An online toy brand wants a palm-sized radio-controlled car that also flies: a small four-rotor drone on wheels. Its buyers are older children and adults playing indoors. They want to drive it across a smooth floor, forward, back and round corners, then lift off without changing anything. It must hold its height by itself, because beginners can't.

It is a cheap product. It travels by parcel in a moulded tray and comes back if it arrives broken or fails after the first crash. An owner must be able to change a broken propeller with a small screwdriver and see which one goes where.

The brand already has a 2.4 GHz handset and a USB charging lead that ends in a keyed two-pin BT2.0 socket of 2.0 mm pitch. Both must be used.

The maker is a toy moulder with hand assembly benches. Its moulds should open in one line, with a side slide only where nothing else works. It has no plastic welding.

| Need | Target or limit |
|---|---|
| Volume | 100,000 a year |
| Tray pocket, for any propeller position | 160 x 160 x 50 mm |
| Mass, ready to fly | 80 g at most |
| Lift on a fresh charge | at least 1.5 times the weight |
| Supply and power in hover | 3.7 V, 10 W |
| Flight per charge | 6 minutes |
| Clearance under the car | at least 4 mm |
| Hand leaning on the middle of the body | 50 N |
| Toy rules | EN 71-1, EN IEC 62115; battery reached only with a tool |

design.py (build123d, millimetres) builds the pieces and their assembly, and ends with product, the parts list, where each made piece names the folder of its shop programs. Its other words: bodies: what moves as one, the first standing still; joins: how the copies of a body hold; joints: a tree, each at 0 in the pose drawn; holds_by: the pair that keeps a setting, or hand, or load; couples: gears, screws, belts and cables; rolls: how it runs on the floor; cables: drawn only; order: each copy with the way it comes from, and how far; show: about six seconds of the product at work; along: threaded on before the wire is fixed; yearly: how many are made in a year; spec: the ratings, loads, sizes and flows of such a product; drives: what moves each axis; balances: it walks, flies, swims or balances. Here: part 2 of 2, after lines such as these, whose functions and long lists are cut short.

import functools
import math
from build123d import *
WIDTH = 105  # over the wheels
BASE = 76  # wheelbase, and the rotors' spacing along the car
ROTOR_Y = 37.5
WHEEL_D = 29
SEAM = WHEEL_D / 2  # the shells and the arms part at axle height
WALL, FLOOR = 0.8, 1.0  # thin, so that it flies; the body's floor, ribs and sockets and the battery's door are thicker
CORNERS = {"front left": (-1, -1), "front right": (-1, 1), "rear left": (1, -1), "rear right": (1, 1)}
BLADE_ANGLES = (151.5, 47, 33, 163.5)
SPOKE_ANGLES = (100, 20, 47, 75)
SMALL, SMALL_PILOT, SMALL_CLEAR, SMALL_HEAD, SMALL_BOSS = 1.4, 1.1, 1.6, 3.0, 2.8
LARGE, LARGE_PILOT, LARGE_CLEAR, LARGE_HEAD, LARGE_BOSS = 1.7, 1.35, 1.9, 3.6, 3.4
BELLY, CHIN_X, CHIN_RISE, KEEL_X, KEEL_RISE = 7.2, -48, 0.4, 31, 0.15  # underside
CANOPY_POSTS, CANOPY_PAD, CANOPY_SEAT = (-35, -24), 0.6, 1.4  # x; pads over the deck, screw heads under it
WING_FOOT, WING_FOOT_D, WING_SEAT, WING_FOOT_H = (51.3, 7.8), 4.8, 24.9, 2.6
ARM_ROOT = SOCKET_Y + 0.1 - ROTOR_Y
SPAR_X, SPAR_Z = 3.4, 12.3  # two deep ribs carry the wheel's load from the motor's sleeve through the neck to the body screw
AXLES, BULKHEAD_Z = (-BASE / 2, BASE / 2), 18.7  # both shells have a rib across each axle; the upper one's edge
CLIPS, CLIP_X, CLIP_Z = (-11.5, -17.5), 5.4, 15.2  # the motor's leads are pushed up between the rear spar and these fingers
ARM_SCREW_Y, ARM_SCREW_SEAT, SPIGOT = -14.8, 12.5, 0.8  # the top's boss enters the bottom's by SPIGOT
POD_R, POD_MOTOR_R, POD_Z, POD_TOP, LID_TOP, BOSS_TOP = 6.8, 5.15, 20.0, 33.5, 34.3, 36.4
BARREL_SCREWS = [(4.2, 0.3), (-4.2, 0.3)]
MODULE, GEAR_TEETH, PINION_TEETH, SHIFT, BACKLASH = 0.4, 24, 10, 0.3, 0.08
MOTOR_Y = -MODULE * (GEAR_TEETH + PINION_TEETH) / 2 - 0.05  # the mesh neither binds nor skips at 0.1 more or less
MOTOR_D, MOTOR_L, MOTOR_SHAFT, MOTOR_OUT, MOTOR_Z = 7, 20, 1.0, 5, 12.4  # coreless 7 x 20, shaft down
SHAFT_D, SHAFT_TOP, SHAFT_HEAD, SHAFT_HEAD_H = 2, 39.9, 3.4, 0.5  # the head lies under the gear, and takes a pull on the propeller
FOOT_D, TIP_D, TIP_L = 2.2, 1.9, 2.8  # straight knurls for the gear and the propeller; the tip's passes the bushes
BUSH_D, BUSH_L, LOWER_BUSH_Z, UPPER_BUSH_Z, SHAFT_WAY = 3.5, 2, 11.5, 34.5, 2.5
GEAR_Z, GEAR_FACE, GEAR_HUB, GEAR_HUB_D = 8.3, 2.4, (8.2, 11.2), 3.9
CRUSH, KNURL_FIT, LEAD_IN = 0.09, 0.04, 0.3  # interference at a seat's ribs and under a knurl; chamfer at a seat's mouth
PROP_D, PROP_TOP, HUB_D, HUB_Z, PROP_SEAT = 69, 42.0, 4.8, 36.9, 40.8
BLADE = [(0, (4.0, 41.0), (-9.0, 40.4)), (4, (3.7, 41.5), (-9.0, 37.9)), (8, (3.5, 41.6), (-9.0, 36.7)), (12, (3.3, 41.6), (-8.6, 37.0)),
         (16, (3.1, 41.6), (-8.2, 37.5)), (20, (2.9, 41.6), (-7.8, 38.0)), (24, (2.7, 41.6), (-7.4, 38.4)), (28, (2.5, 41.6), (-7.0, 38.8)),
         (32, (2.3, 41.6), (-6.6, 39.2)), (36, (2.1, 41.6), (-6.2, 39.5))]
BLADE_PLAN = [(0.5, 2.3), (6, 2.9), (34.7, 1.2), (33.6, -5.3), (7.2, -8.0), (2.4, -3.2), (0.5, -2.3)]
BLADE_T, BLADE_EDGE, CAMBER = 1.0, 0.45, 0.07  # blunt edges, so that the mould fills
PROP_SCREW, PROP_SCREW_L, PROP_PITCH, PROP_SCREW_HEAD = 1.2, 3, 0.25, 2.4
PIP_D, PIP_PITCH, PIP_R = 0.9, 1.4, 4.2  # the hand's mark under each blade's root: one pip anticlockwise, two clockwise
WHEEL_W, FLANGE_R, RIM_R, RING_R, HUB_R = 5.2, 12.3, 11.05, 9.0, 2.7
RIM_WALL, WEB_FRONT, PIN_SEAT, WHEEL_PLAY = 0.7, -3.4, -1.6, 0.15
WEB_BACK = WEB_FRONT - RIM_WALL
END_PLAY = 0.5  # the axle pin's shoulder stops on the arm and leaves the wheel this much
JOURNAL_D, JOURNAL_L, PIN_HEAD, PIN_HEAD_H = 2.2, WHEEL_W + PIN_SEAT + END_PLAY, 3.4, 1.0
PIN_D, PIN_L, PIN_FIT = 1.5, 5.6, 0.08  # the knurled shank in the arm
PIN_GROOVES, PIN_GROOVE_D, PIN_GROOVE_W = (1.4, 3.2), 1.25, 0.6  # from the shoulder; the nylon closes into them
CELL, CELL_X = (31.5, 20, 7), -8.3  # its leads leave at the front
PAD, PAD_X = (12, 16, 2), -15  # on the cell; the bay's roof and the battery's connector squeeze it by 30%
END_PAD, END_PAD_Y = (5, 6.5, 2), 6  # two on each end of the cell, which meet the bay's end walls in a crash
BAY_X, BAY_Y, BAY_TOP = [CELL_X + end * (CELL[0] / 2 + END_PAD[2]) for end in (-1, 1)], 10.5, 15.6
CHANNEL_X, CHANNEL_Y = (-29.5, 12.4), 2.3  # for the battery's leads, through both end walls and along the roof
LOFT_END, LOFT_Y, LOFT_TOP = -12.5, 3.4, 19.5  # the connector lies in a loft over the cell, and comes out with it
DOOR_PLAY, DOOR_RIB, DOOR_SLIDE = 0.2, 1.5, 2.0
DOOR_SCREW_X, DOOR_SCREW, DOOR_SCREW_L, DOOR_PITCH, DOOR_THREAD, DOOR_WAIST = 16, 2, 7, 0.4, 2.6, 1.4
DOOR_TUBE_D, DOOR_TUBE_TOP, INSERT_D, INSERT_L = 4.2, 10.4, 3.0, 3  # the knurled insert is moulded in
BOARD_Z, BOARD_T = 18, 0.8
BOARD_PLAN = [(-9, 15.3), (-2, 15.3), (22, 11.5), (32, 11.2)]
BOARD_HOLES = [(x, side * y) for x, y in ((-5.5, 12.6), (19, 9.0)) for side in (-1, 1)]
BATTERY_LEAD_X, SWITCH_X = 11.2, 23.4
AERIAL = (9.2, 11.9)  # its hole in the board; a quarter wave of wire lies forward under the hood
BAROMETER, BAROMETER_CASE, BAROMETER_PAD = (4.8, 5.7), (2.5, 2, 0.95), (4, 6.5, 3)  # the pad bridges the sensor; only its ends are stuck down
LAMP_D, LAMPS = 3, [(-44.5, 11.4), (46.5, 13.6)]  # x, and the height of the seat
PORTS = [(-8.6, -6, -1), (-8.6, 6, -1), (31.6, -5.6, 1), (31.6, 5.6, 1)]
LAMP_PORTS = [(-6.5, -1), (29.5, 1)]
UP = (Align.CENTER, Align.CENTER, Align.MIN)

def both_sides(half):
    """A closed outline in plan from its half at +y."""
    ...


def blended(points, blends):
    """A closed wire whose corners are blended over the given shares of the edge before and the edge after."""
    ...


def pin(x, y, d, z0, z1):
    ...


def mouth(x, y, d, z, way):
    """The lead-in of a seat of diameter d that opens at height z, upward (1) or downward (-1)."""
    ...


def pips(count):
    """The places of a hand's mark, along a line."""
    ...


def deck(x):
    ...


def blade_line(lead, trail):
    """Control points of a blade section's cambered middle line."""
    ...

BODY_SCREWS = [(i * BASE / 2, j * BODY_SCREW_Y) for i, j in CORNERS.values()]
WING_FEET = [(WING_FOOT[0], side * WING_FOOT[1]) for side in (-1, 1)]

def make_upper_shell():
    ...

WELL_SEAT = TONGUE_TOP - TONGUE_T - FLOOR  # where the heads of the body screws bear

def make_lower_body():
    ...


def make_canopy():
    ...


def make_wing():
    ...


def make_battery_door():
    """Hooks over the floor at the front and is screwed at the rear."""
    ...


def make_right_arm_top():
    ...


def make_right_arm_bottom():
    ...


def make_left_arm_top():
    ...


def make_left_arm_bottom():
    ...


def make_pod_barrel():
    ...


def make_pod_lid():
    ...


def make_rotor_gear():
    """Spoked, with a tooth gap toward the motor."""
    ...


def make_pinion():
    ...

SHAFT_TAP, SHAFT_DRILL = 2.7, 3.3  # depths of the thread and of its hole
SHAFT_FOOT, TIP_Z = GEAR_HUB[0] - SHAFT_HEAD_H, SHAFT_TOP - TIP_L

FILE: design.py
@functools.cache
def make_rotor_shaft():
    """Hardened, with a ground journal. The gear is pressed down onto the head; the tip is tapped M1.2 for the propeller's screw."""
    with BuildPart() as shaft:
        with BuildSketch(Plane.XZ) as section:
            Polygon((0, SHAFT_FOOT), (SHAFT_HEAD / 2, SHAFT_FOOT), (SHAFT_HEAD / 2, GEAR_HUB[0]), (FOOT_D / 2, GEAR_HUB[0]), (FOOT_D / 2, GEAR_HUB[1] - 0.3),
                    (SHAFT_D / 2, GEAR_HUB[1]), (SHAFT_D / 2, TIP_Z - 0.15), (TIP_D / 2, TIP_Z), (TIP_D / 2, SHAFT_TOP), (0, SHAFT_TOP), align=None)
            fillet(section.vertices().group_by(Axis.X)[-1].sort_by(Axis.Y)[0], 0.2)
        revolve(axis=Axis.Z)
        with Locations((0, 0, SHAFT_TOP)):
            Hole(PROP_SCREW / 2, SHAFT_TAP)
            Hole((PROP_SCREW - PROP_PITCH) / 2, SHAFT_DRILL)
    return shaft.part


@functools.cache
def propeller_body(marks):
    """Turns anticlockwise, seen from above. It is pushed on the shaft's knurl until the shaft's end meets the socket's floor."""
    sections = []
    for r, lead, trail in BLADE:
        a, b, c = [p + (r, 0, 0) for p in blade_line(lead, trail)]
        edge, belly = Vector(0, 0, BLADE_EDGE / 2), Vector(0, 0, BLADE_T - BLADE_EDGE / 2)
        sections.append(Wire([Edge.make_bezier(a + edge, b + belly, c + edge), Edge.make_line(c + edge, c - edge),
                              Edge.make_bezier(c - edge, b - belly, a - edge), Edge.make_line(a - edge, a + edge)]))
    corners = [(0, 0), (0.5, 0.1), (0.03, 0.25), (0.4, 0.07), (0.02, 0.08), (0.25, 0.6), (0, 0)]
    plan = Solid.extrude(Face(blended([(*p, 30) for p in BLADE_PLAN], corners)), (0, 0, 20))
    with BuildPart() as propeller:
        with Locations((0, 0, HUB_Z)):
            Cone(HUB_D / 2, HUB_D / 2 + 0.06, 4.1, align=UP)
        with Locations((0, 0, HUB_Z + 4.1)):
            Cone(HUB_D / 2 + 0.06, HUB_D / 2 - 0.2, PROP_TOP - HUB_Z - 4.1, align=UP)
        with PolarLocations(0, 2):
            add(Solid.make_loft(sections) & plan)
            add([pin(PIP_R + x, 0.8, PIP_D, PROP_TOP - 1.6, PROP_TOP - 0.8) for x in pips(marks)])
        add([pin(0, 0, TIP_D - KNURL_FIT, HUB_Z, SHAFT_TOP), mouth(0, 0, TIP_D, HUB_Z, -1)], mode=Mode.SUBTRACT)
        with Locations((0, 0, PROP_TOP + 1)):
            CounterBoreHole(PROP_SCREW / 2 + 0.05, PROP_SCREW_HEAD / 2 + 0.2, PROP_TOP + 1 - PROP_SEAT)
    return propeller.part


def make_propeller_a():
    """Turns anticlockwise, seen from above."""
    return propeller_body(1)


@functools.cache
def make_propeller_b():
    """Turns clockwise, seen from above."""
    with BuildPart() as propeller:
        add(propeller_body(2))
        mirror(about=Plane.XZ, mode=Mode.REPLACE)
    return propeller.part


# ---------------------------------------------------------------- wheel

def spoke(thick, reach, hub, tip):
    """One drafted rib on the web, along +x, whose edge runs from height hub to height tip."""
    foot = WEB_FRONT - RIM_WALL / 2
    return Solid.make_loft([Wire.make_polygon([(r, -thick / 2 - 0.05, foot), (r, thick / 2 + 0.05, foot), (r, thick / 2, z), (r, -thick / 2, z)])
                            for r, z in ((HUB_R - 0.4, hub), (reach, tip))], ruled=True)


@functools.cache
def make_rim():
    """A dish with three tall spokes and low ribs between them."""
    inner, bore = RIM_R - RIM_WALL - 0.12, (JOURNAL_D + WHEEL_PLAY) / 2
    with BuildPart() as rim:
        with BuildSketch(Plane.XZ):
            Polygon((bore, PIN_SEAT), (bore, -WHEEL_W), (HUB_R - 0.7, -WHEEL_W), (HUB_R - 0.65, WEB_BACK), (inner - 0.08, WEB_BACK), (inner - 0.05, -WHEEL_W),
                    (RIM_R - 0.05 - LEAD_IN / 2, -WHEEL_W), (RIM_R - 0.05, LEAD_IN - WHEEL_W), (RIM_R, -RIM_WALL), (FLANGE_R, -RIM_WALL), (FLANGE_R, -0.2), (FLANGE_R - 0.2, 0), (inner + 0.15, 0),
                    (inner, WEB_FRONT + 0.6), (RING_R + 0.2, WEB_FRONT + 0.6), (RING_R, WEB_FRONT), (HUB_R + 0.05, WEB_FRONT), (HUB_R, -0.8), (HUB_R - 0.2, -0.6),
                    (PIN_HEAD / 2 + 0.2, -0.6), (PIN_HEAD / 2 + 0.15, PIN_SEAT), align=None)
        revolve(axis=Axis.Z)
        with PolarLocations(0, 3):
            add(spoke(1.1, RIM_R - 0.5, -1.0, -0.7))
        with PolarLocations(0, 3, 60):
            add(spoke(0.9, RIM_R - 0.5, -2.0, -2.6))
        with PolarLocations(0, 6, 30):
            add(spoke(0.9, 7.5, -2.6, -3.2))
    return rim.part


@functools.cache
def make_tyre():
    with BuildPart() as tyre:
        with BuildSketch(Plane.XZ) as section:
            Polygon((RIM_R - 0.03, -WHEEL_W), (WHEEL_D / 2, -WHEEL_W), (WHEEL_D / 2, 0), (FLANGE_R + 0.1, 0), (FLANGE_R + 0.1, -RIM_WALL), (RIM_R + 0.02, -RIM_WALL), align=None)
            fillet(section.vertices().group_by(Axis.X)[-1], 1.5)
        revolve(axis=Axis.Z)
    return tyre.part


@functools.cache
def make_axle_pin():
    """The head's underside lies at z = 0. The wheel turns on the journal; the knurled, grooved shank is pressed in up to the shoulder."""
    tip = -JOURNAL_L - PIN_L
    with BuildPart() as axle:
        with BuildSketch(Plane.XZ):
            with BuildLine():
                Polyline((0, PIN_HEAD_H), (0, tip), (PIN_D / 2 - 0.2, tip), (PIN_D / 2, tip + 0.4), (PIN_D / 2, -JOURNAL_L), (JOURNAL_D / 2, -JOURNAL_L), (JOURNAL_D / 2, 0),
                         (PIN_HEAD / 2, 0), (PIN_HEAD / 2, 0.45))
                TangentArc((0, PIN_HEAD_H), (PIN_HEAD / 2, 0.45), tangent=(1, 0))
            make_face()
            with Locations(*[(PIN_GROOVE_D / 2, -JOURNAL_L - z) for z in PIN_GROOVES]):
                Rectangle(1, PIN_GROOVE_W, align=(Align.MIN, Align.MAX), mode=Mode.SUBTRACT)
        revolve(axis=Axis.Z)
    return axle.part


# ---------------------------------------------------------------- board and pads

PORT, PORT_PITCH, PORT_PINS = (4.5, 4.2, 1.55), 1.2, 4.4  # Pico-EZmate socket: long, wide, high; pitch; from the mouth back to its pads
PLUG, PLUG_Z, PLUG_BACK = (3.4, 3, 1.15), 0.4, 0.5  # its plug, which is pushed in from above; how high and how far behind the mouth it lies
LAMP_PORT, LAMP_PITCH = (2.9, 4, 4.25), 1.0  # JST SH socket, entered from above: deep, wide, high; pitch
LAMP_PLUG, LAMP_PLUG_TOP = (1.9, 3, 5), 6.3  # its plug, and the height of the mated pair
BATTERY_SOCKET, BATTERY_PITCH, BATTERY_HOLE = (3.8, 6.2, 7), 2.0, 1.1  # BT2.0 socket on a lead, which is soldered into two holes of the board
BATTERY_PLUG_OUT, PLUG_GRIP = 4.5, 0.04
SOCKET_X, SOCKET_Z = LOFT_END - 0.4, BAY_TOP + BATTERY_SOCKET[0] / 2  # where the lead leaves the stowed socket


@functools.cache
def make_control_board():
    with BuildPart() as board:
        with BuildSketch():
            Polygon(*reversed(both_sides(BOARD_PLAN)), align=None)
        extrude(amount=BOARD_T)
        with Locations(*BOARD_HOLES):
            Hole(SMALL_CLEAR / 2)
        with Locations(*[(BATTERY_LEAD_X, side * BATTERY_PITCH / 2) for side in (-1, 1)]):
            Hole(BATTERY_HOLE / 2)
        with Locations(AERIAL):
            Hole(0.25)
        with Locations(*[(SWITCH_X, y) for y, _ in SLIDE_SWITCH_PINS]):
            Hole(0.45)
    return board.part


def foam_pad(length, width, thick):
    with BuildPart() as pad:
        with BuildSketch():
            RectangleRounded(length, width, 1)
        extrude(amount=thick)
    return pad.part


def make_battery_pad():
    return foam_pad(*PAD)


@functools.cache
def make_end_pad():
    return foam_pad(*END_PAD)


def make_barometer_pad():
    return foam_pad(*BAROMETER_PAD)


# ---------------------------------------------------------------- bought parts

def pan_screw(d, length, head, high, point, tip):
    """A cross-recessed pan head screw; the head bears on z = 0."""
    with BuildPart() as screw:
        with BuildSketch(Plane.XZ):
            Polygon((0, high), (0, -length), (tip / 2, -length), (d / 2, point - length), (d / 2, 0), (head / 2, 0), (head / 2, 0.55 * high), (0.35 * head, high), align=None)
        revolve(axis=Axis.Z)
        with Locations((0, 0, high)):
            with PolarLocations(0, 2, angular_range=180):
                Box(0.55 * head, 0.13 * head, 1.2 * high, mode=Mode.SUBTRACT)
    return screw.part


@functools.cache
def make_tapping_screw(d, length):
    return pan_screw(d, length, 1.9 * d, 0.83 * d, 0.8 * d, 0.2 * d)


@functools.cache
def make_propeller_screw():
    return pan_screw(PROP_SCREW, PROP_SCREW_L, PROP_SCREW_HEAD, 0.9, 0.15, 0.9)


def make_door_screw():
    with BuildPart() as screw:
        add(pan_screw(DOOR_SCREW, DOOR_SCREW_L, 4, 1.6, 0.25, 1.5))
        with BuildSketch(Plane.XY):
            Circle(DOOR_SCREW)
            Circle(DOOR_WAIST / 2, mode=Mode.SUBTRACT)
        extrude(amount=DOOR_THREAD - DOOR_SCREW_L, mode=Mode.SUBTRACT)
    return screw.part


def make_door_insert():
    """Its face lies at z = 0."""
    with BuildPart() as insert:
        with Locations((0, 0, -INSERT_L)):
            Cylinder(INSERT_D / 2, INSERT_L, align=UP)
        Hole(DOOR_SCREW / 2)
    return insert.part


@functools.cache
def make_motor_can():
    """The front face lies at z = 0 and the shaft points to +z."""
    with BuildPart() as can:
        with Locations((0, 0, -MOTOR_L)):
            Cylinder(MOTOR_D / 2, MOTOR_L, align=UP)
        fillet(can.edges().group_by(Axis.Z)[-1], 0.4)
        Cylinder(1.25, 0.5, align=UP)
        with Locations((0, 0, -MOTOR_L)):
            Cylinder(MOTOR_D / 2 - 0.5, 0.4, align=UP, mode=Mode.SUBTRACT)
        with Locations((0, 0, 0.5)):
            Hole(MOTOR_SHAFT / 2 + 0.03, MOTOR_L - 1.5)
    return can.part


@functools.cache
def make_motor_shaft():
    with BuildPart() as shaft:
        with Locations((0, 0, 3 - MOTOR_L)):
            Cylinder(MOTOR_SHAFT / 2, MOTOR_OUT + MOTOR_L - 3, align=UP)
        chamfer(shaft.edges().group_by(Axis.Z)[-1], 0.1)
    return shaft.part


@functools.cache
def make_bush():
    with BuildPart() as bush:
        Cylinder(BUSH_D / 2, BUSH_L, align=UP)
        Hole(SHAFT_D / 2 + 0.02)
        chamfer(bush.edges().filter_by(GeomType.CIRCLE), 0.1)
    return bush.part


def make_barometer():
    with BuildPart() as sensor:
        Box(*BAROMETER_CASE, align=UP)
        fillet(sensor.edges().filter_by(Axis.Z), 0.2)
    return sensor.part


def make_cell():
    """The protection board lies under tape at +x."""
    length, width, thick = CELL
    with BuildPart() as cell:
        with Locations((-1.25, 0, 0)):
            Box(length - 2.5, width, thick, align=UP)
        fillet(cell.edges().filter_by(Axis.X), 0.25 * thick)
        with Locations((length / 2 - 1.25, 0, 1)):
            Box(2.5, width - 1.5, thick - 2, align=UP)
    return cell.part


@functools.cache
def make_lead_socket():
    """An open tray for surface mounting; the leads' mouth lies at x = 0 and faces +x, and the back wall has a key slot."""
    length, width, high = PORT
    with BuildPart() as socket:
        with Locations((-length / 2, 0, 0)):
            Box(length, width, high, align=UP)
        with Locations((-PLUG_BACK - PLUG[0] / 2, 0, PLUG_Z)):
            Box(PLUG[0], PLUG[1], high, align=UP, mode=Mode.SUBTRACT)
        with Locations((0, 0, PLUG_Z)):
            Box(2, PORT_PITCH + 0.9, high, align=UP, mode=Mode.SUBTRACT)
        with Locations((-length, 0, PLUG_Z + 0.5)):
            Box(2, 1, high, align=UP, mode=Mode.SUBTRACT)
        with Locations(*[(-length, side * PORT_PITCH / 2, 0) for side in (-1, 1)]):
            Box(0.5, 0.3, 0.15, align=UP)
    return socket.part


@functools.cache
def make_lead_plug():
    length, width, high = PLUG
    with BuildPart() as plug:
        with Locations((-PLUG_BACK - length / 2, 0, PLUG_Z)):
            Box(length + PLUG_GRIP, width + PLUG_GRIP, high, align=UP)
        with Locations((-PLUG_BACK - length, 0, PLUG_Z + 0.6)):
            Box(1, 0.8, high - 0.6, align=UP)
    return plug.part


@functools.cache
def make_lamp_socket():
    """An upright shroud for surface mounting; its tails and its key slot lie at -x."""
    deep, wide, high = LAMP_PORT
    with BuildPart() as socket:
        Box(deep, wide, high, align=UP)
        with Locations((0, 0, LAMP_PLUG_TOP - LAMP_PLUG[2])):
            Box(*LAMP_PLUG, align=UP, mode=Mode.SUBTRACT)
        with Locations((-deep / 2, 0, high - 2)):
            Box(2, 1, high, align=UP, mode=Mode.SUBTRACT)
        with Locations(*[(-deep / 2, side * LAMP_PITCH / 2, 0) for side in (-1, 1)]):
            Box(1.4, 0.2, 0.15, align=UP)
    return socket.part


@functools.cache
def make_lamp_plug():
    deep, wide, high = LAMP_PLUG
    with BuildPart() as plug:
        with Locations((0, 0, LAMP_PLUG_TOP - high)):
            Box(deep + PLUG_GRIP, wide + PLUG_GRIP, high, align=UP)
        with Locations((-deep / 2, 0, LAMP_PORT[2] - 1.8)):
            Box(1, 0.8, 3, align=UP)  # key
        with Locations((0, 0, LAMP_PLUG_TOP - 1)):
            Box(LAMP_PORT[0], wide + PLUG_GRIP, 1, align=UP)  # rim for finger and thumb
    return plug.part


def make_battery_socket():
    """Of 2.0 pitch, with a key slot; its leads leave at z = 0."""
    length, width, high = BATTERY_SOCKET
    with BuildPart() as socket:
        Box(length, width, high, align=UP)
        with Locations((0, 0, 2.5)):
            Box(length - 1, width - 1, high, align=UP, mode=Mode.SUBTRACT)
        with Locations((-length / 2, 0, 3)):
            Box(2, 1.2, high, align=UP, mode=Mode.SUBTRACT)
    return socket.part


def make_battery_plug():
    length, width, high = BATTERY_SOCKET
    with BuildPart() as plug:
        with Locations((0, 0, 2.5)):
            Box(length - 1, width - 1 + PLUG_GRIP, high + BATTERY_PLUG_OUT - 2.5, align=UP)
        with Locations(*[(0, 0, high + BATTERY_PLUG_OUT - z) for z in (1, 2.6, 4.2)]):
            Box(length, width, 1, align=UP)  # ribs for finger and thumb
        with Locations((0.3 - length / 2, 0, 3.5)):
            Box(0.5, 1, high - 3, align=UP)
    return plug.part


SLIDE_SWITCH_L = 8.5  # body length along the travel
SLIDE_SWITCH_W = 3.7  # body width
SLIDE_SWITCH_H = 3.5  # body height, along the lever
SLIDE_SWITCH_TURN = 0  # 0: lever up from the board, 90: lever level with the board
SLIDE_SWITCH_MID = 1.75  # height of the body's middle above the board
SLIDE_SWITCH_LEVER = 8  # how far the lever stands out
SLIDE_SWITCH_LEVER_X = 2  # lever size along the travel
SLIDE_SWITCH_LEVER_Y = 1.5  # lever size across
SLIDE_SWITCH_TRAVEL = 2  # travel from one position to the next
SLIDE_SWITCH_WAYS = 2  # positions
SLIDE_SWITCH_PINS = [[-2.5, 0], [0, 0], [2.5, 0]]  # pins' places on the board, x and y
SLIDE_SWITCH_PEGS = []  # x of the frame's solder legs, if it has them
SLIDE_SWITCH_PIN = 0.6  # pin width


def make_slide_switch_body():
    run = SLIDE_SWITCH_TRAVEL * (SLIDE_SWITCH_WAYS - 1)
    with BuildPart() as body:
        with Locations(Location((0, 0, SLIDE_SWITCH_MID), (SLIDE_SWITCH_TURN, 0, 0))):
            Box(SLIDE_SWITCH_L - 0.4, SLIDE_SWITCH_W - 0.4, SLIDE_SWITCH_H)  # base
            with Locations((0, 0, 0.4)):
                Box(SLIDE_SWITCH_L, SLIDE_SWITCH_W, SLIDE_SWITCH_H - 0.8)  # steel frame folded round it
            with Locations((0, 0, SLIDE_SWITCH_H / 2)):
                Box(SLIDE_SWITCH_LEVER_X + run + 0.2, SLIDE_SWITCH_LEVER_Y + 0.2, 2, mode=Mode.SUBTRACT)
        with Locations(*[(x, y, -1.2) for x, y in SLIDE_SWITCH_PINS]):
            Box(SLIDE_SWITCH_PIN, 0.4, 4)
        for x in SLIDE_SWITCH_PEGS:
            with Locations((x, 0, -1)):
                Box(0.3, 1.1, 4)
    return body.part


def make_slide_switch_lever():
    with BuildPart() as lever:  # drawn at the -x end of its travel
        with Locations(Location((-SLIDE_SWITCH_TRAVEL * (SLIDE_SWITCH_WAYS - 1) / 2, 0, SLIDE_SWITCH_MID), (SLIDE_SWITCH_TURN, 0, 0))):
            with Locations((0, 0, SLIDE_SWITCH_H / 2 - 0.95)):
                Box(SLIDE_SWITCH_LEVER_X, SLIDE_SWITCH_LEVER_Y, SLIDE_SWITCH_LEVER + 0.95, align=(Align.CENTER, Align.CENTER, Align.MIN))
    return lever.part


LAMP_FLANGE, LAMP_LEGS = 1, 4


@functools.cache
def make_lamp():
    """3 mm LED; the flange stands on z = 0."""
    with BuildPart() as lamp:
        Cylinder(LAMP_D / 2, 5.2, align=UP)
        fillet(lamp.edges().group_by(Axis.Z)[-1], 1.4)
        Cylinder(1.9, LAMP_FLANGE, align=UP)
        with Locations((0, -1.25, -LAMP_LEGS), (0, 1.25, -LAMP_LEGS)):
            Box(0.5, 0.5, LAMP_LEGS, align=UP)
    return lamp.part


# ---------------------------------------------------------------- assembly

FLIP = Rot(180, 0, 0)
BOARD_TOP = BOARD_Z + BOARD_T
arms = [Pos(i * BASE / 2, j * ROTOR_Y) * Rot(0, 0, 90 - 90 * j) for i, j in CORNERS.values()]
rotors = [Pos(i * BASE / 2, j * ROTOR_Y) * Rot(0, 0, a) for (i, j), a in zip(CORNERS.values(), BLADE_ANGLES)]
wheels = [Pos(i * BASE / 2, j * WIDTH / 2, SEAM) * Rot(-90 * j, 0, 0) * Rot(0, 0, -j * a) for (i, j), a in zip(CORNERS.values(), SPOKE_ANGLES)]
motors = [arm * Pos(0, MOTOR_Y, MOTOR_Z) * FLIP for arm in arms]
ports = [Pos(x, y, BOARD_TOP) * Rot(0, 0, 90 - 90 * way) for x, y, way in PORTS]
lamp_ports = [Pos(x, 0, BOARD_TOP) * Rot(0, 0, 90 - 90 * way) for x, way in LAMP_PORTS]
switch = Pos(SWITCH_X, 0, BOARD_Z) * FLIP * Rot(0, 0, 90)
connector = Pos(SOCKET_X, 0, SOCKET_Z) * Rot(0, -90, 0)
end_pads = [Pos(CELL_X + end * CELL[0] / 2, y, BELLY + CELL[2] / 2) * Rot(0, 90 * end, 0) for end in (-1, 1) for y in (-END_PAD_Y, END_PAD_Y)]
lamps = [Pos(x, 0, z + LAMP_FLANGE) * FLIP for x, z in LAMPS]

if __name__ == "__main__":
    short_screw, long_screw = make_tapping_screw(SMALL, 4), make_tapping_screw(SMALL, 5)
    assembly = Compound(children=[
        Pos() * make_lower_body(),  # Lower body-1
        Pos() * make_upper_shell(),  # Upper shell-1
        Pos() * make_canopy(),  # Canopy-1
        Pos() * make_wing(),  # Wing-1
        Pos() * make_battery_door(),  # Battery door-1
        *[place * make_left_arm_top() for place in arms[0::2]],  # Left arm top
        *[place * make_left_arm_bottom() for place in arms[0::2]],  # Left arm bottom
        *[place * make_right_arm_top() for place in arms[1::2]],  # Right arm top
        *[place * make_right_arm_bottom() for place in arms[1::2]],  # Right arm bottom
        *[place * make_pod_barrel() for place in arms],  # Pod barrel
        *[place * make_pod_lid() for place in arms],  # Pod lid
        *[place * Pos(0, 0, LOWER_BUSH_Z) * make_bush() for place in arms],  # Lower bush
        *[place * Pos(0, 0, UPPER_BUSH_Z) * make_bush() for place in arms],  # Upper bush
        *[place * make_motor_can() for place in motors],  # Motor can
        *[place * make_motor_shaft() for place in motors],  # Motor shaft
        *[place * Pos(0, MOTOR_Y) * make_pinion() for place in arms],  # Pinion
        *[place * make_rotor_gear() for place in arms],  # Rotor gear
        *[place * make_rotor_shaft() for place in rotors],  # Rotor shaft
        *[rotors[k] * make_propeller_a() for k in (1, 2)],  # Propeller A
        *[rotors[k] * make_propeller_b() for k in (0, 3)],  # Propeller B
        *[place * Pos(0, 0, PROP_SEAT) * make_propeller_screw() for place in rotors],  # Propeller screw
        *[place * make_rim() for place in wheels],  # Rim
        *[place * make_tyre() for place in wheels],  # Tyre
        *[place * Pos(0, 0, PIN_SEAT + END_PLAY / 2) * make_axle_pin() for place in wheels],  # Axle pin
        *[place * Pos(*p, POD_Z - WALL) * FLIP * long_screw for place in arms for p in BARREL_SCREWS],  # Barrel screw
        *[place * Pos(0, ARM_SCREW_Y, ARM_SCREW_SEAT) * FLIP * long_screw for place in arms],  # Arm screw
        *[Pos(*p, WELL_SEAT) * FLIP * make_tapping_screw(LARGE, 7) for p in BODY_SCREWS],  # Body screw
        *[Pos(x, 0, deck(x) - CANOPY_SEAT) * FLIP * long_screw for x in CANOPY_POSTS],  # Canopy screw
        *[Pos(*p, WING_SEAT + 1) * short_screw for p in WING_FEET],  # Wing screw
        *[Pos(*p, BOARD_TOP) * short_screw for p in BOARD_HOLES],  # Board screw

        Pos(DOOR_SCREW_X, 0, BELLY - FLOOR) * FLIP * make_door_screw(),  # Door screw-1
        Pos(DOOR_SCREW_X, 0, DOOR_TUBE_TOP) * FLIP * make_door_insert(),  # Door insert-1
        Pos(0, 0, BOARD_Z) * make_control_board(),  # Control board-1
        Pos(*BAROMETER, BOARD_TOP) * make_barometer(),  # Barometer-1
        Pos(*BAROMETER, BOARD_TOP) * make_barometer_pad(),  # Barometer pad-1
        *[place * make_lead_socket() for place in ports],  # Lead socket
        *[place * make_lead_plug() for place in ports],  # Lead plug
        *[place * make_lamp_socket() for place in lamp_ports],  # Lamp socket
        *[place * make_lamp_plug() for place in lamp_ports],  # Lamp plug
        connector * make_battery_socket(),  # Battery socket-1
        connector * make_battery_plug(),  # Battery plug-1
        switch * make_slide_switch_body(),  # Switch body-1
        switch * make_slide_switch_lever(),  # Switch lever-1
        Pos(CELL_X, 0, BELLY) * Rot(0, 0, 180) * make_cell(),  # Cell-1
        Pos(PAD_X, 0, BELLY + CELL[2]) * make_battery_pad(),  # Battery pad-1
        *[place * make_end_pad() for place in end_pads],  # End pad
        lamps[0] * make_lamp(),  # Nose lamp-1
        lamps[1] * make_lamp(),  # Tail lamp-1
    ])


# ---------------------------------------------------------------- product

LEAD_D, MOTOR_LEAD_D, BATTERY_LEAD_D = 0.6, 0.8, 1.3  # thin-walled AWG 32, 28 and 22; the motors' plugs crimp AWG 28 to 30
LEAD_Z = BOARD_TOP + PLUG_Z + PLUG[2] / 2
PROPELLERS = ["Propeller B-1", "Propeller A-1", "Propeller A-2", "Propeller B-2"]
ARM_HALVES = [f"{hand} arm {{}}-{n}" for n in (1, 2) for hand in ("Left", "Right")]
DOWN, ABOVE = [0, 0, -1], [0, 0, 1]


def cable(d, colour, points):
    return {"d": d, "finish": f"{colour} plastic", "through": [["frame", list(p), list(way)] for p, way in points]}


def plug_end(port, pole):
    x, y, way = PORTS[port]
    return (x - way * PLUG_BACK, y + pole * PORT_PITCH / 2, LEAD_Z), (-way, 0, 0)


def motor_lead(k, pole):
    """From the motor's top under the lid's hood to the wide barrel, down through the deck, along the arm in its clips and to its plug."""
    i, j = list(CORNERS.values())[k]
    top, apart = MOTOR_Z + MOTOR_L, 0.4 * pole
    slot = (SPAR_X + WALL / 2 + CLIP_X) / 2 + 0.02 + apart
    in_arm = [((apart - 0.3, MOTOR_Y - 1.1, top - 0.4), (0, 0, 1)),
              ((apart + 0.4, MOTOR_Y + 1.45, top + 2.2), (0.28, 1, 0)),
              ((apart + 1.1, -2.85, top - 0.4), (0, 0, -1)),
              ((apart + 3.6, -2.7, POD_Z + 0.2), (0.1, 0, -1)),
              ((apart + 5.3, MOTOR_Y + 0.2, POD_Z - 3.2), (0.1, -1, 0)),
              *[((slot, y, POD_Z - 3.2), (0, -1, 0)) for y in CLIPS],
              ((slot, ARM_ROOT - 3, SEAM + 1.2 - apart / 4), (0, -1, 0))]
    points = [((i * BASE / 2 + u, j * (ROTOR_Y + v), w), (a, j * b, c)) for (u, v, w), (a, b, c) in in_arm]
    if i < 0:
        points.append(((BAY_X[0], j * (6.5 + apart), LEAD_Z - 1.2), (1, 0, 0.15)))
    else:
        points += [((AXLES[1] + slot, j * 9.5, SEAM + 1.4), (0, -j, 0.1)), ((AXLES[1] + 0.5, j * (5.4 - apart), BULKHEAD_Z - 1.6), (-1, 0, 0.25))]
    colours = ("red", "blue") if i == j else ("white", "black")
    return cable(MOTOR_LEAD_D, colours[j * pole < 0], [*points, plug_end(k, -i * j * pole)])


def lamp_lead(k, pole):
    """Soldered across the lamp's leg, led under the bulkhead, and in a half turn down into its plug."""
    (x, z), (port, out) = LAMPS[k], LAMP_PORTS[k]
    way, y, top, bend = -out, pole * LAMP_PITCH / 2, BOARD_TOP + LAMP_PLUG_TOP, 4 * LEAD_D
    points = [((x, 1.25 * pole, z + LAMP_FLANGE + LAMP_LEGS), (way, 0, 0)), ((AXLES[k], pole, BULKHEAD_Z - 0.7), (way, 0, 0))]
    if way > 0:  # over the battery's loft
        points += [((at, y, LOFT_TOP + WALL + LEAD_D), (1, 0, 0)) for at in (CHANNEL_X[0] - 1, LOFT_END - 2.5)]
    points += [((port + 2 * out * bend, y, top - 1), ABOVE), ((port + out * bend, y, top + bend), (way, 0, 0)), ((port, y, top), DOWN)]
    return cable(LEAD_D, "red" if pole == out else "black", points)


def cell_lead(pole):
    """From the cell's front end in a half turn up to its plug."""
    y, x, bend = pole * BATTERY_PITCH / 2, SOCKET_X - BATTERY_SOCKET[2] - BATTERY_PLUG_OUT, 3.1 * BATTERY_LEAD_D
    return cable(BATTERY_LEAD_D, "red" if pole < 0 else "black", [
        ((CELL_X - CELL[0] / 2, y, SOCKET_Z - 2 * bend), (-1, 0, 0)), ((x - bend, y, SOCKET_Z - bend), (0, 0, 1)), ((x, y, SOCKET_Z), (1, 0, 0))])


def battery_lead(pole):
    """From the board forward over the cell to the socket, which hangs well clear of the belly once the cell is out."""
    y, low = pole * BATTERY_PITCH / 2, BELLY + CELL[2] + BATTERY_LEAD_D / 2
    return cable(BATTERY_LEAD_D, "red" if pole < 0 else "black", [
        ((BATTERY_LEAD_X, y, BOARD_Z), (-0.25, 0, -1)), ((BATTERY_LEAD_X - 4.2, y, low), (-1, 0, 0)),
        ((BOARD_PLAN[0][0], y, SOCKET_Z - 0.3), (-1, 0, 0.12)), ((SOCKET_X, y, SOCKET_Z), (-1, 0, 0))])


# a quarter wave of stiff wire, soldered in at one end; the other is free
aerial = cable(LEAD_D, "black", [((*AERIAL, BOARD_TOP), (0, 0, 1)), ((AERIAL[0] - 5, AERIAL[1] - 0.5, BOARD_TOP + 5), (-1, -0.1, 0.1)),
                                 ((AERIAL[0] - 28, AERIAL[1] - 3, BOARD_TOP + 6), (-1, 0, 0))])


def put(copies, way=None, travel=None):
    return {"put": copies, **({"from": way, "travel": travel} if way else {})}


def arm_steps(k):
    n, half = k + 1, ARM_HALVES[k]
    return [{"group": f"motor {n}", "steps": [put([f"Motor can-{n}", f"Motor shaft-{n}"]), put([f"Pinion-{n}"], DOWN, 6)]},
            {"group": f"lid {n}", "steps": [put([f"Pod lid-{n}"]), put([f"Upper bush-{n}"], ABOVE, 6)]},
            {"group": f"rotor {n}", "steps": [put([f"Rotor shaft-{n}"]), put([f"Rotor gear-{n}"], ABOVE, 34)]},
            {"group": f"arm {n}", "steps": [
                put([half.format("top")]), put([f"Lower bush-{n}"], DOWN, 6), put([f"Pod barrel-{n}"], ABOVE, 6),
                put([f"Barrel screw-{2 * n - 1}", f"Barrel screw-{2 * n}"], DOWN, 18), put([f"@motor {n}"], ABOVE, 28), put([f"@lid {n}"], ABOVE, 8),
                put([f"@rotor {n}"], DOWN, 36), put([half.format("bottom")], DOWN, 12), put([f"Arm screw-{n}"], DOWN, 12)]}]


def wheel_steps(k):
    n, out = k + 1, [0, list(CORNERS.values())[k][1], 0]
    return [{"group": f"wheel {n}", "steps": [put([f"Rim-{n}"]), put([f"Tyre-{n}"], [0, -out[1], 0], 8)]},
            put([f"@wheel {n}"], out, 10), put([f"Axle pin-{n}"], out, 14)]


def copies(name, count):
    return [f"{name}-{n}" for n in range(1, count + 1)]


def made(name, material="PP", finish="black plastic", **more):
    return {name: {"folder": name.lower().replace(" ", "_"), "material": material, "finish": finish, **more}}


MOTOR = "coreless motor 7 x 20, shaft 1, 3.7 V, 48000 rpm"  # ordered with longer leads and their plug, in two hands; one name for both
SLIDE_SWITCH = "slide switch SPDT, 8.5 x 3.7, 2 mm travel, lever 8 (SS12D00G8)"
CONTACTS = "brass contacts in a nylon housing"
BUSH = {"bought": "sintered bronze bush 2 x 3.5 x 2", "material": "sintered bronze", "finish": "bronze", "grams": 0.08}
RATIO = GEAR_TEETH / PINION_TEETH
ROTOR_NAMES = [f"{corner} rotor" for corner in CORNERS]
NUMBERED = list(enumerate(CORNERS.items(), 1))

product = {
    "name": "Flying and driving toy car",
    "yearly": 100000,
    "balances": True,
    "pieces": {
        # shells and covers are polypropylene, for lightness; what carries a motor or turns on an axle is nylon
        **made("Lower body"), **made("Upper shell"), **made("Canopy", finish="#d81e19 plastic"), **made("Wing", "ABS"),
        **made("Battery door", threads=[{"male": False, "d": DOOR_SCREW, "pitch": DOOR_PITCH, "from": [DOOR_SCREW_X, 0, BELLY - FLOOR], "to": [DOOR_SCREW_X, 0, BELLY]}]),
        **made("Left arm top", "PA6"), **made("Left arm bottom"), **made("Right arm top", "PA6"), **made("Right arm bottom"), **made("Pod barrel"), **made("Pod lid"),
        **made("Propeller A"), **made("Propeller B"),
        **made("Rotor gear", "acetal (POM)", "white plastic"), **made("Pinion", "PA6", "white plastic"),
        **made("Rotor shaft", "bolt steel 23MnB4", "nickel",
               threads=[{"male": False, "d": PROP_SCREW, "pitch": PROP_PITCH, "from": [0, 0, SHAFT_TOP], "to": [0, 0, SHAFT_TOP - SHAFT_TAP]}]),
        **made("Rim", "PA6", "#47474b plastic"), **made("Tyre", "foam", "#2a2927 foam"), **made("Axle pin", "cold-heading steel C10C", "blackened steel"),
        **made("Control board", "FR4", "black"), **made("Battery pad", "foam", "black foam"), **made("End pad", "foam", "black foam"),
        **made("Barometer pad", "foam", "dark grey foam"),
        "Motor can": {"bought": MOTOR, "material": "steel, nickel plated", "finish": "nickel", "grams": 3.31},
        "Motor shaft": {"bought": MOTOR, "material": "stainless steel", "finish": "steel", "grams": 0.18},
        "Lower bush": BUSH, "Upper bush": BUSH,
        "Cell": {"bought": "lithium polymer pouch cell 702030, 3.7 V, 300 mAh, 30C, with protection board and thermistor",
                 "material": "foil pouch, lithium polymer", "finish": "silver foil", "grams": 8},
        "Barometer": {"bought": "BMP280 pressure sensor, LGA-8, 2 x 2.5", "material": "stainless steel", "finish": "steel", "grams": 0.01},
        "Battery socket": {"bought": "BT2.0 battery connector, socket on a lead, 2 pins, 9 A", "material": CONTACTS, "finish": "white plastic", "grams": 0.2},
        "Battery plug": {"bought": "BT2.0 battery connector, keyed plug, 2 pins, 9 A", "material": CONTACTS, "finish": "white plastic", "grams": 0.2},
        "Lead socket": {"bought": "Pico-EZmate header 78171-0002, 2 pins, 1.2 pitch, 3 A", "material": CONTACTS, "finish": "black plastic", "grams": 0.04},
        "Lead plug": {"bought": "Pico-EZmate plug 78172-0002, 2 pins, 1.2 pitch, keyed, 3 A", "material": CONTACTS, "finish": "black plastic", "grams": 0.03},
        "Lamp socket": {"bought": "JST SH header BM02B-SRSS-TB, 2 pins, 1.0 pitch, 1 A", "material": CONTACTS, "finish": "white plastic", "grams": 0.07},
        "Lamp plug": {"bought": "JST SH plug SHR-02V-S, 2 pins, 1.0 pitch, keyed, 1 A", "material": CONTACTS, "finish": "white plastic", "grams": 0.04},
        "Switch body": {"bought": SLIDE_SWITCH, "material": "zinc steel", "finish": "zinc steel", "grams": 0.24},
        "Switch lever": {"bought": SLIDE_SWITCH, "material": "pom", "finish": "black plastic", "grams": 0.04},
        "Nose lamp": {"bought": "LED 3", "finish": "clear"}, "Tail lamp": {"bought": "LED 3", "finish": "red plastic"},
        "Propeller screw": {"bought": "pan head screw M1.2 x 3, cross recess, with a nylon locking patch", "material": "steel", "finish": "nickel", "grams": 0.05,
                            "threads": [{"male": True, "d": PROP_SCREW, "pitch": PROP_PITCH, "from": [0, 0, 0], "to": [0, 0, -PROP_SCREW_L]}]},
        **{name: {"bought": f"TAPPING {size}", "finish": "blackened steel"} for name, size in (
            ("Barrel screw", "1.4x5"), ("Arm screw", "1.4x5"), ("Canopy screw", "1.4x5"), ("Body screw", "1.7x7"),
            ("Wing screw", "1.4x4"), ("Board screw", "1.4x4"))},
        "Door screw": {"bought": "captive pan head screw M2 x 7, waisted, cross recess", "material": "steel", "finish": "blackened steel", "grams": 0.24,
                       "threads": [{"male": True, "d": DOOR_SCREW, "pitch": DOOR_PITCH, "from": [0, 0, DOOR_THREAD - DOOR_SCREW_L], "to": [0, 0, -DOOR_SCREW_L]}]},
        "Door insert": {"bought": "INSERT M2x3", "finish": "brass"},
    },
    "bodies": {
        "frame": ["Lower body-1"],
        **{f"{corner} rotor": [f"Rotor shaft-{n}", f"Rotor gear-{n}", PROPELLERS[n - 1], f"Propeller screw-{n}"] for n, (corner, _) in NUMBERED},
        **{f"{corner} motor": [f"Motor shaft-{n}", f"Pinion-{n}"] for n, (corner, _) in NUMBERED},
        **{f"{corner} wheel": [f"Rim-{n}", f"Tyre-{n}"] for n, (corner, _) in NUMBERED},
        "switch": ["Switch lever-1"],
    },
    "joins": [
        *[join for n, _ in NUMBERED for top in [ARM_HALVES[n - 1].format("top")] for join in (
            [f"Motor can-{n}", top, "press"], [f"Lower bush-{n}", top, "press"], [f"Upper bush-{n}", f"Pod lid-{n}", "press"], [f"Axle pin-{n}", top, "press"],
            [f"Pinion-{n}", f"Motor shaft-{n}", "press"], [f"Rotor gear-{n}", f"Rotor shaft-{n}", "press"], [f"Tyre-{n}", f"Rim-{n}", "glue"],
            [PROPELLERS[n - 1], f"Rotor shaft-{n}", "press"], [f"Pod lid-{n}", f"Pod barrel-{n}", "snap"], [top, "Lower body-1", "press"])],
        *[[part, "Control board-1", "solder"] for part in (*copies("Lead socket", 4), *copies("Lamp socket", 2), "Switch body-1", "Barometer-1")],
        *[[lamp, "Lower body-1", "press"] for lamp in ("Nose lamp-1", "Tail lamp-1")],
        *[[f"Lead plug-{n}", f"Lead socket-{n}", "press"] for n, _ in NUMBERED], *[[f"Lamp plug-{n}", f"Lamp socket-{n}", "press"] for n in (1, 2)],
        ["Battery plug-1", "Battery socket-1", "press"], ["Door insert-1", "Lower body-1", "overmould"],
        ["Barometer pad-1", "Control board-1", "glue"], *[[pad, "Cell-1", "glue"] for pad in ("Battery pad-1", *copies("End pad", 4))],
    ],
    "joints": [
        # a rotor's positive way is its working way: front left and rear right turn clockwise, seen from above
        *[{"name": f"{corner} rotor", "type": "hinge", "on": "frame", "moves": f"{corner} rotor",
           "at": [i * BASE / 2, j * ROTOR_Y, POD_TOP], "axis": [0, 0, -i * j]} for corner, (i, j) in CORNERS.items()],
        *[{"name": f"{corner} motor", "type": "hinge", "on": "frame", "moves": f"{corner} motor",
           "at": [i * BASE / 2, j * (ROTOR_Y + MOTOR_Y), MOTOR_Z], "axis": [0, 0, -i * j]} for corner, (i, j) in CORNERS.items()],
        # the wheels roll freely, and have no motors
        *[{"name": f"{corner} wheel", "type": "hinge", "on": "frame", "moves": f"{corner} wheel",
           "at": [i * BASE / 2, j * (WIDTH - WHEEL_W) / 2, SEAM], "axis": [0, -1, 0]} for corner, (i, j) in CORNERS.items()],
        {"name": "switch", "type": "slide", "on": "frame", "moves": "switch", "at": [SWITCH_X, 0, BOARD_Z - SLIDE_SWITCH_MID], "axis": [0, -1, 0],
         "range": [0, SLIDE_SWITCH_TRAVEL], "holds_by": ["Switch lever-1", "Switch body-1"]},
    ],
    "couples": [{"follows": f"{corner} motor", "drive": f"{corner} rotor", "ratio": -RATIO, "between": [f"Pinion-{n}", f"Rotor gear-{n}"]} for n, (corner, _) in NUMBERED],
    # The motor gives 0.94 mN m at 1.4 A, and 1.4 in a burst of 2 A; the gears pass 90% of it at 2.4 to 1.
    # By estimate a rotor hovers at 11,400 rpm and 1.3 mN m; on a fresh cell it reaches 14,900 rpm and lifts about 29 g.
    "drives": [{"joint": f"{corner} rotor", "by": [f"Motor can-{n}", f"Motor shaft-{n}"], "rated": 0.002, "peak": 0.003, "speed": 89000} for n, (corner, _) in NUMBERED],
    # To drive, the rear rotors lift the tail about the front axle. At 8 degrees their 0.3 N leans 0.04 N forward, against 0.01 N of rolling drag;
    # on two free wheels nothing scrubs, so the rotors' torques steer it. The front rotors drive it back in the same way.
    "rolls": {"along": [-1, 0, 0], "wheels": [[f"{corner} wheel", f"Tyre-{n}"] for n, (corner, _) in NUMBERED]},
    # Rails: VBAT, 3.7 V from the cell (9 A) by AWG 22 leads, J1 and the 10 A fuse F1; VMOT, behind the main switch Q6, 2.7 A in hover, 6 A at full throttle
    # and 8 A at most; VSW, all that the slide switch carries, 60 mA; +3V0 from U1, 25 mA.
    # Motors: front left Q1 and J2, front right Q2 and J3, rear left Q3 and J4, rear right Q4 and J5, on VMOT, by two leads through the arm.
    # Between pulses U2 reads each one's back-EMF through a divider (R14 to R17, R19 to R22), and limits the duty to what drives 2 A against it;
    # if a driven motor gives none for 0.1 s, its rotor is blocked, and U2 opens Q6.
    # Lamps: nose J6 and tail J7, on VSW, flashed by Q5. Gyro and accelerometer U3, barometer U4 and radio U5 lie on the board, read by U2.
    # Stop: the slide switch takes the supply off U2 and Q7, so that Q6 opens and the motors have no supply. No brakes, encoders or fans.
    "cables": [*[motor_lead(k, pole) for k in range(4) for pole in (1, -1)], *[lamp_lead(k, pole) for k in range(2) for pole in (1, -1)],
               *[lead(pole) for lead in (cell_lead, battery_lead) for pole in (1, -1)], aerial],
    # Each motor's plug is dropped through the deck's window by hand, and its leads are pushed into their clips before the arm's bottom goes on.
    # To change a motor, the propeller and the lid come off; the gear stays on its shaft.
    "order": [
        *[step for k in range(4) for step in arm_steps(k)],
        {"group": "board", "steps": [put(["Control board-1"]), put([*copies("Lead socket", 4), *copies("Lamp socket", 2)], ABOVE, 5),
                                     put(["Switch body-1", "Switch lever-1"], DOWN, 5), put(["Barometer-1"], ABOVE, 5), put(["Barometer pad-1"], ABOVE, 5)]},
        {"group": "top", "steps": [put(["Upper shell-1"]), put(["Canopy-1"], ABOVE, 15), put(copies("Canopy screw", 2), DOWN, 22),
                                   put(["Wing-1"], ABOVE, 10), put(copies("Wing screw", 2), ABOVE, 10)]},
        {"group": "battery", "steps": [put(["Cell-1"]), put(["Battery pad-1"], ABOVE, 5),
                                       put(["End pad-1", "End pad-2"], [-1, 0, 0], 5), put(["End pad-3", "End pad-4"], [1, 0, 0], 5)]},
        {"group": "connector", "steps": [put(["Battery socket-1"]), put(["Battery plug-1"], [-1, 0, 0], 8)]},
        put(["Door insert-1"]), put(["Lower body-1"], ABOVE, 10), put(["Nose lamp-1", "Tail lamp-1"], ABOVE, 14),
        put(["@board"], ABOVE, 14), put(copies("Board screw", 4), ABOVE, 10),
        *[put([f"@arm {n}"], ABOVE, 15) for n, _ in NUMBERED],
        put([*copies("Lead plug", 4), *copies("Lamp plug", 2)], ABOVE, 6),
        put(["@top"], ABOVE, 28), put(copies("Body screw", 4), DOWN, 18),
        *[step for k in range(4) for step in wheel_steps(k)],
        put(PROPELLERS, ABOVE, 8), put(copies("Propeller screw", 4), ABOVE, 6),
        put(["@connector"], DOWN, 16), put(["@battery"], DOWN, 12),
        {"put": ["Battery door-1"], "path": [[DOOR_SLIDE, 0, 0], [0, 0, -8]]}, put(["Door screw-1"], DOWN, 10),
    ],
    "show": [
        {"move": {"switch": SLIDE_SWITCH_TRAVEL}, "light": True, "seconds": 0.5},
        {"move": {"roll": 160, **dict(zip(ROTOR_NAMES, (360, 360, 1440, 1440)))}, "seconds": 2},
        {"move": {"roll": 0, **dict(zip(ROTOR_NAMES, (1800, 1800, 1800, 1800)))}, "seconds": 2},
        {"move": dict.fromkeys(ROTOR_NAMES, 3960), "seconds": 2, "steady": True},
    ],
    "spec": {"grams": 65, "volts": 3.7, "watts": 10, "run_hours": 0.1, "size": [None, None, PROP_TOP],
             "loads": [{"on": "Upper shell-1", "newtons": 50, "way": DOWN}]},  # a hand that leans on it
}
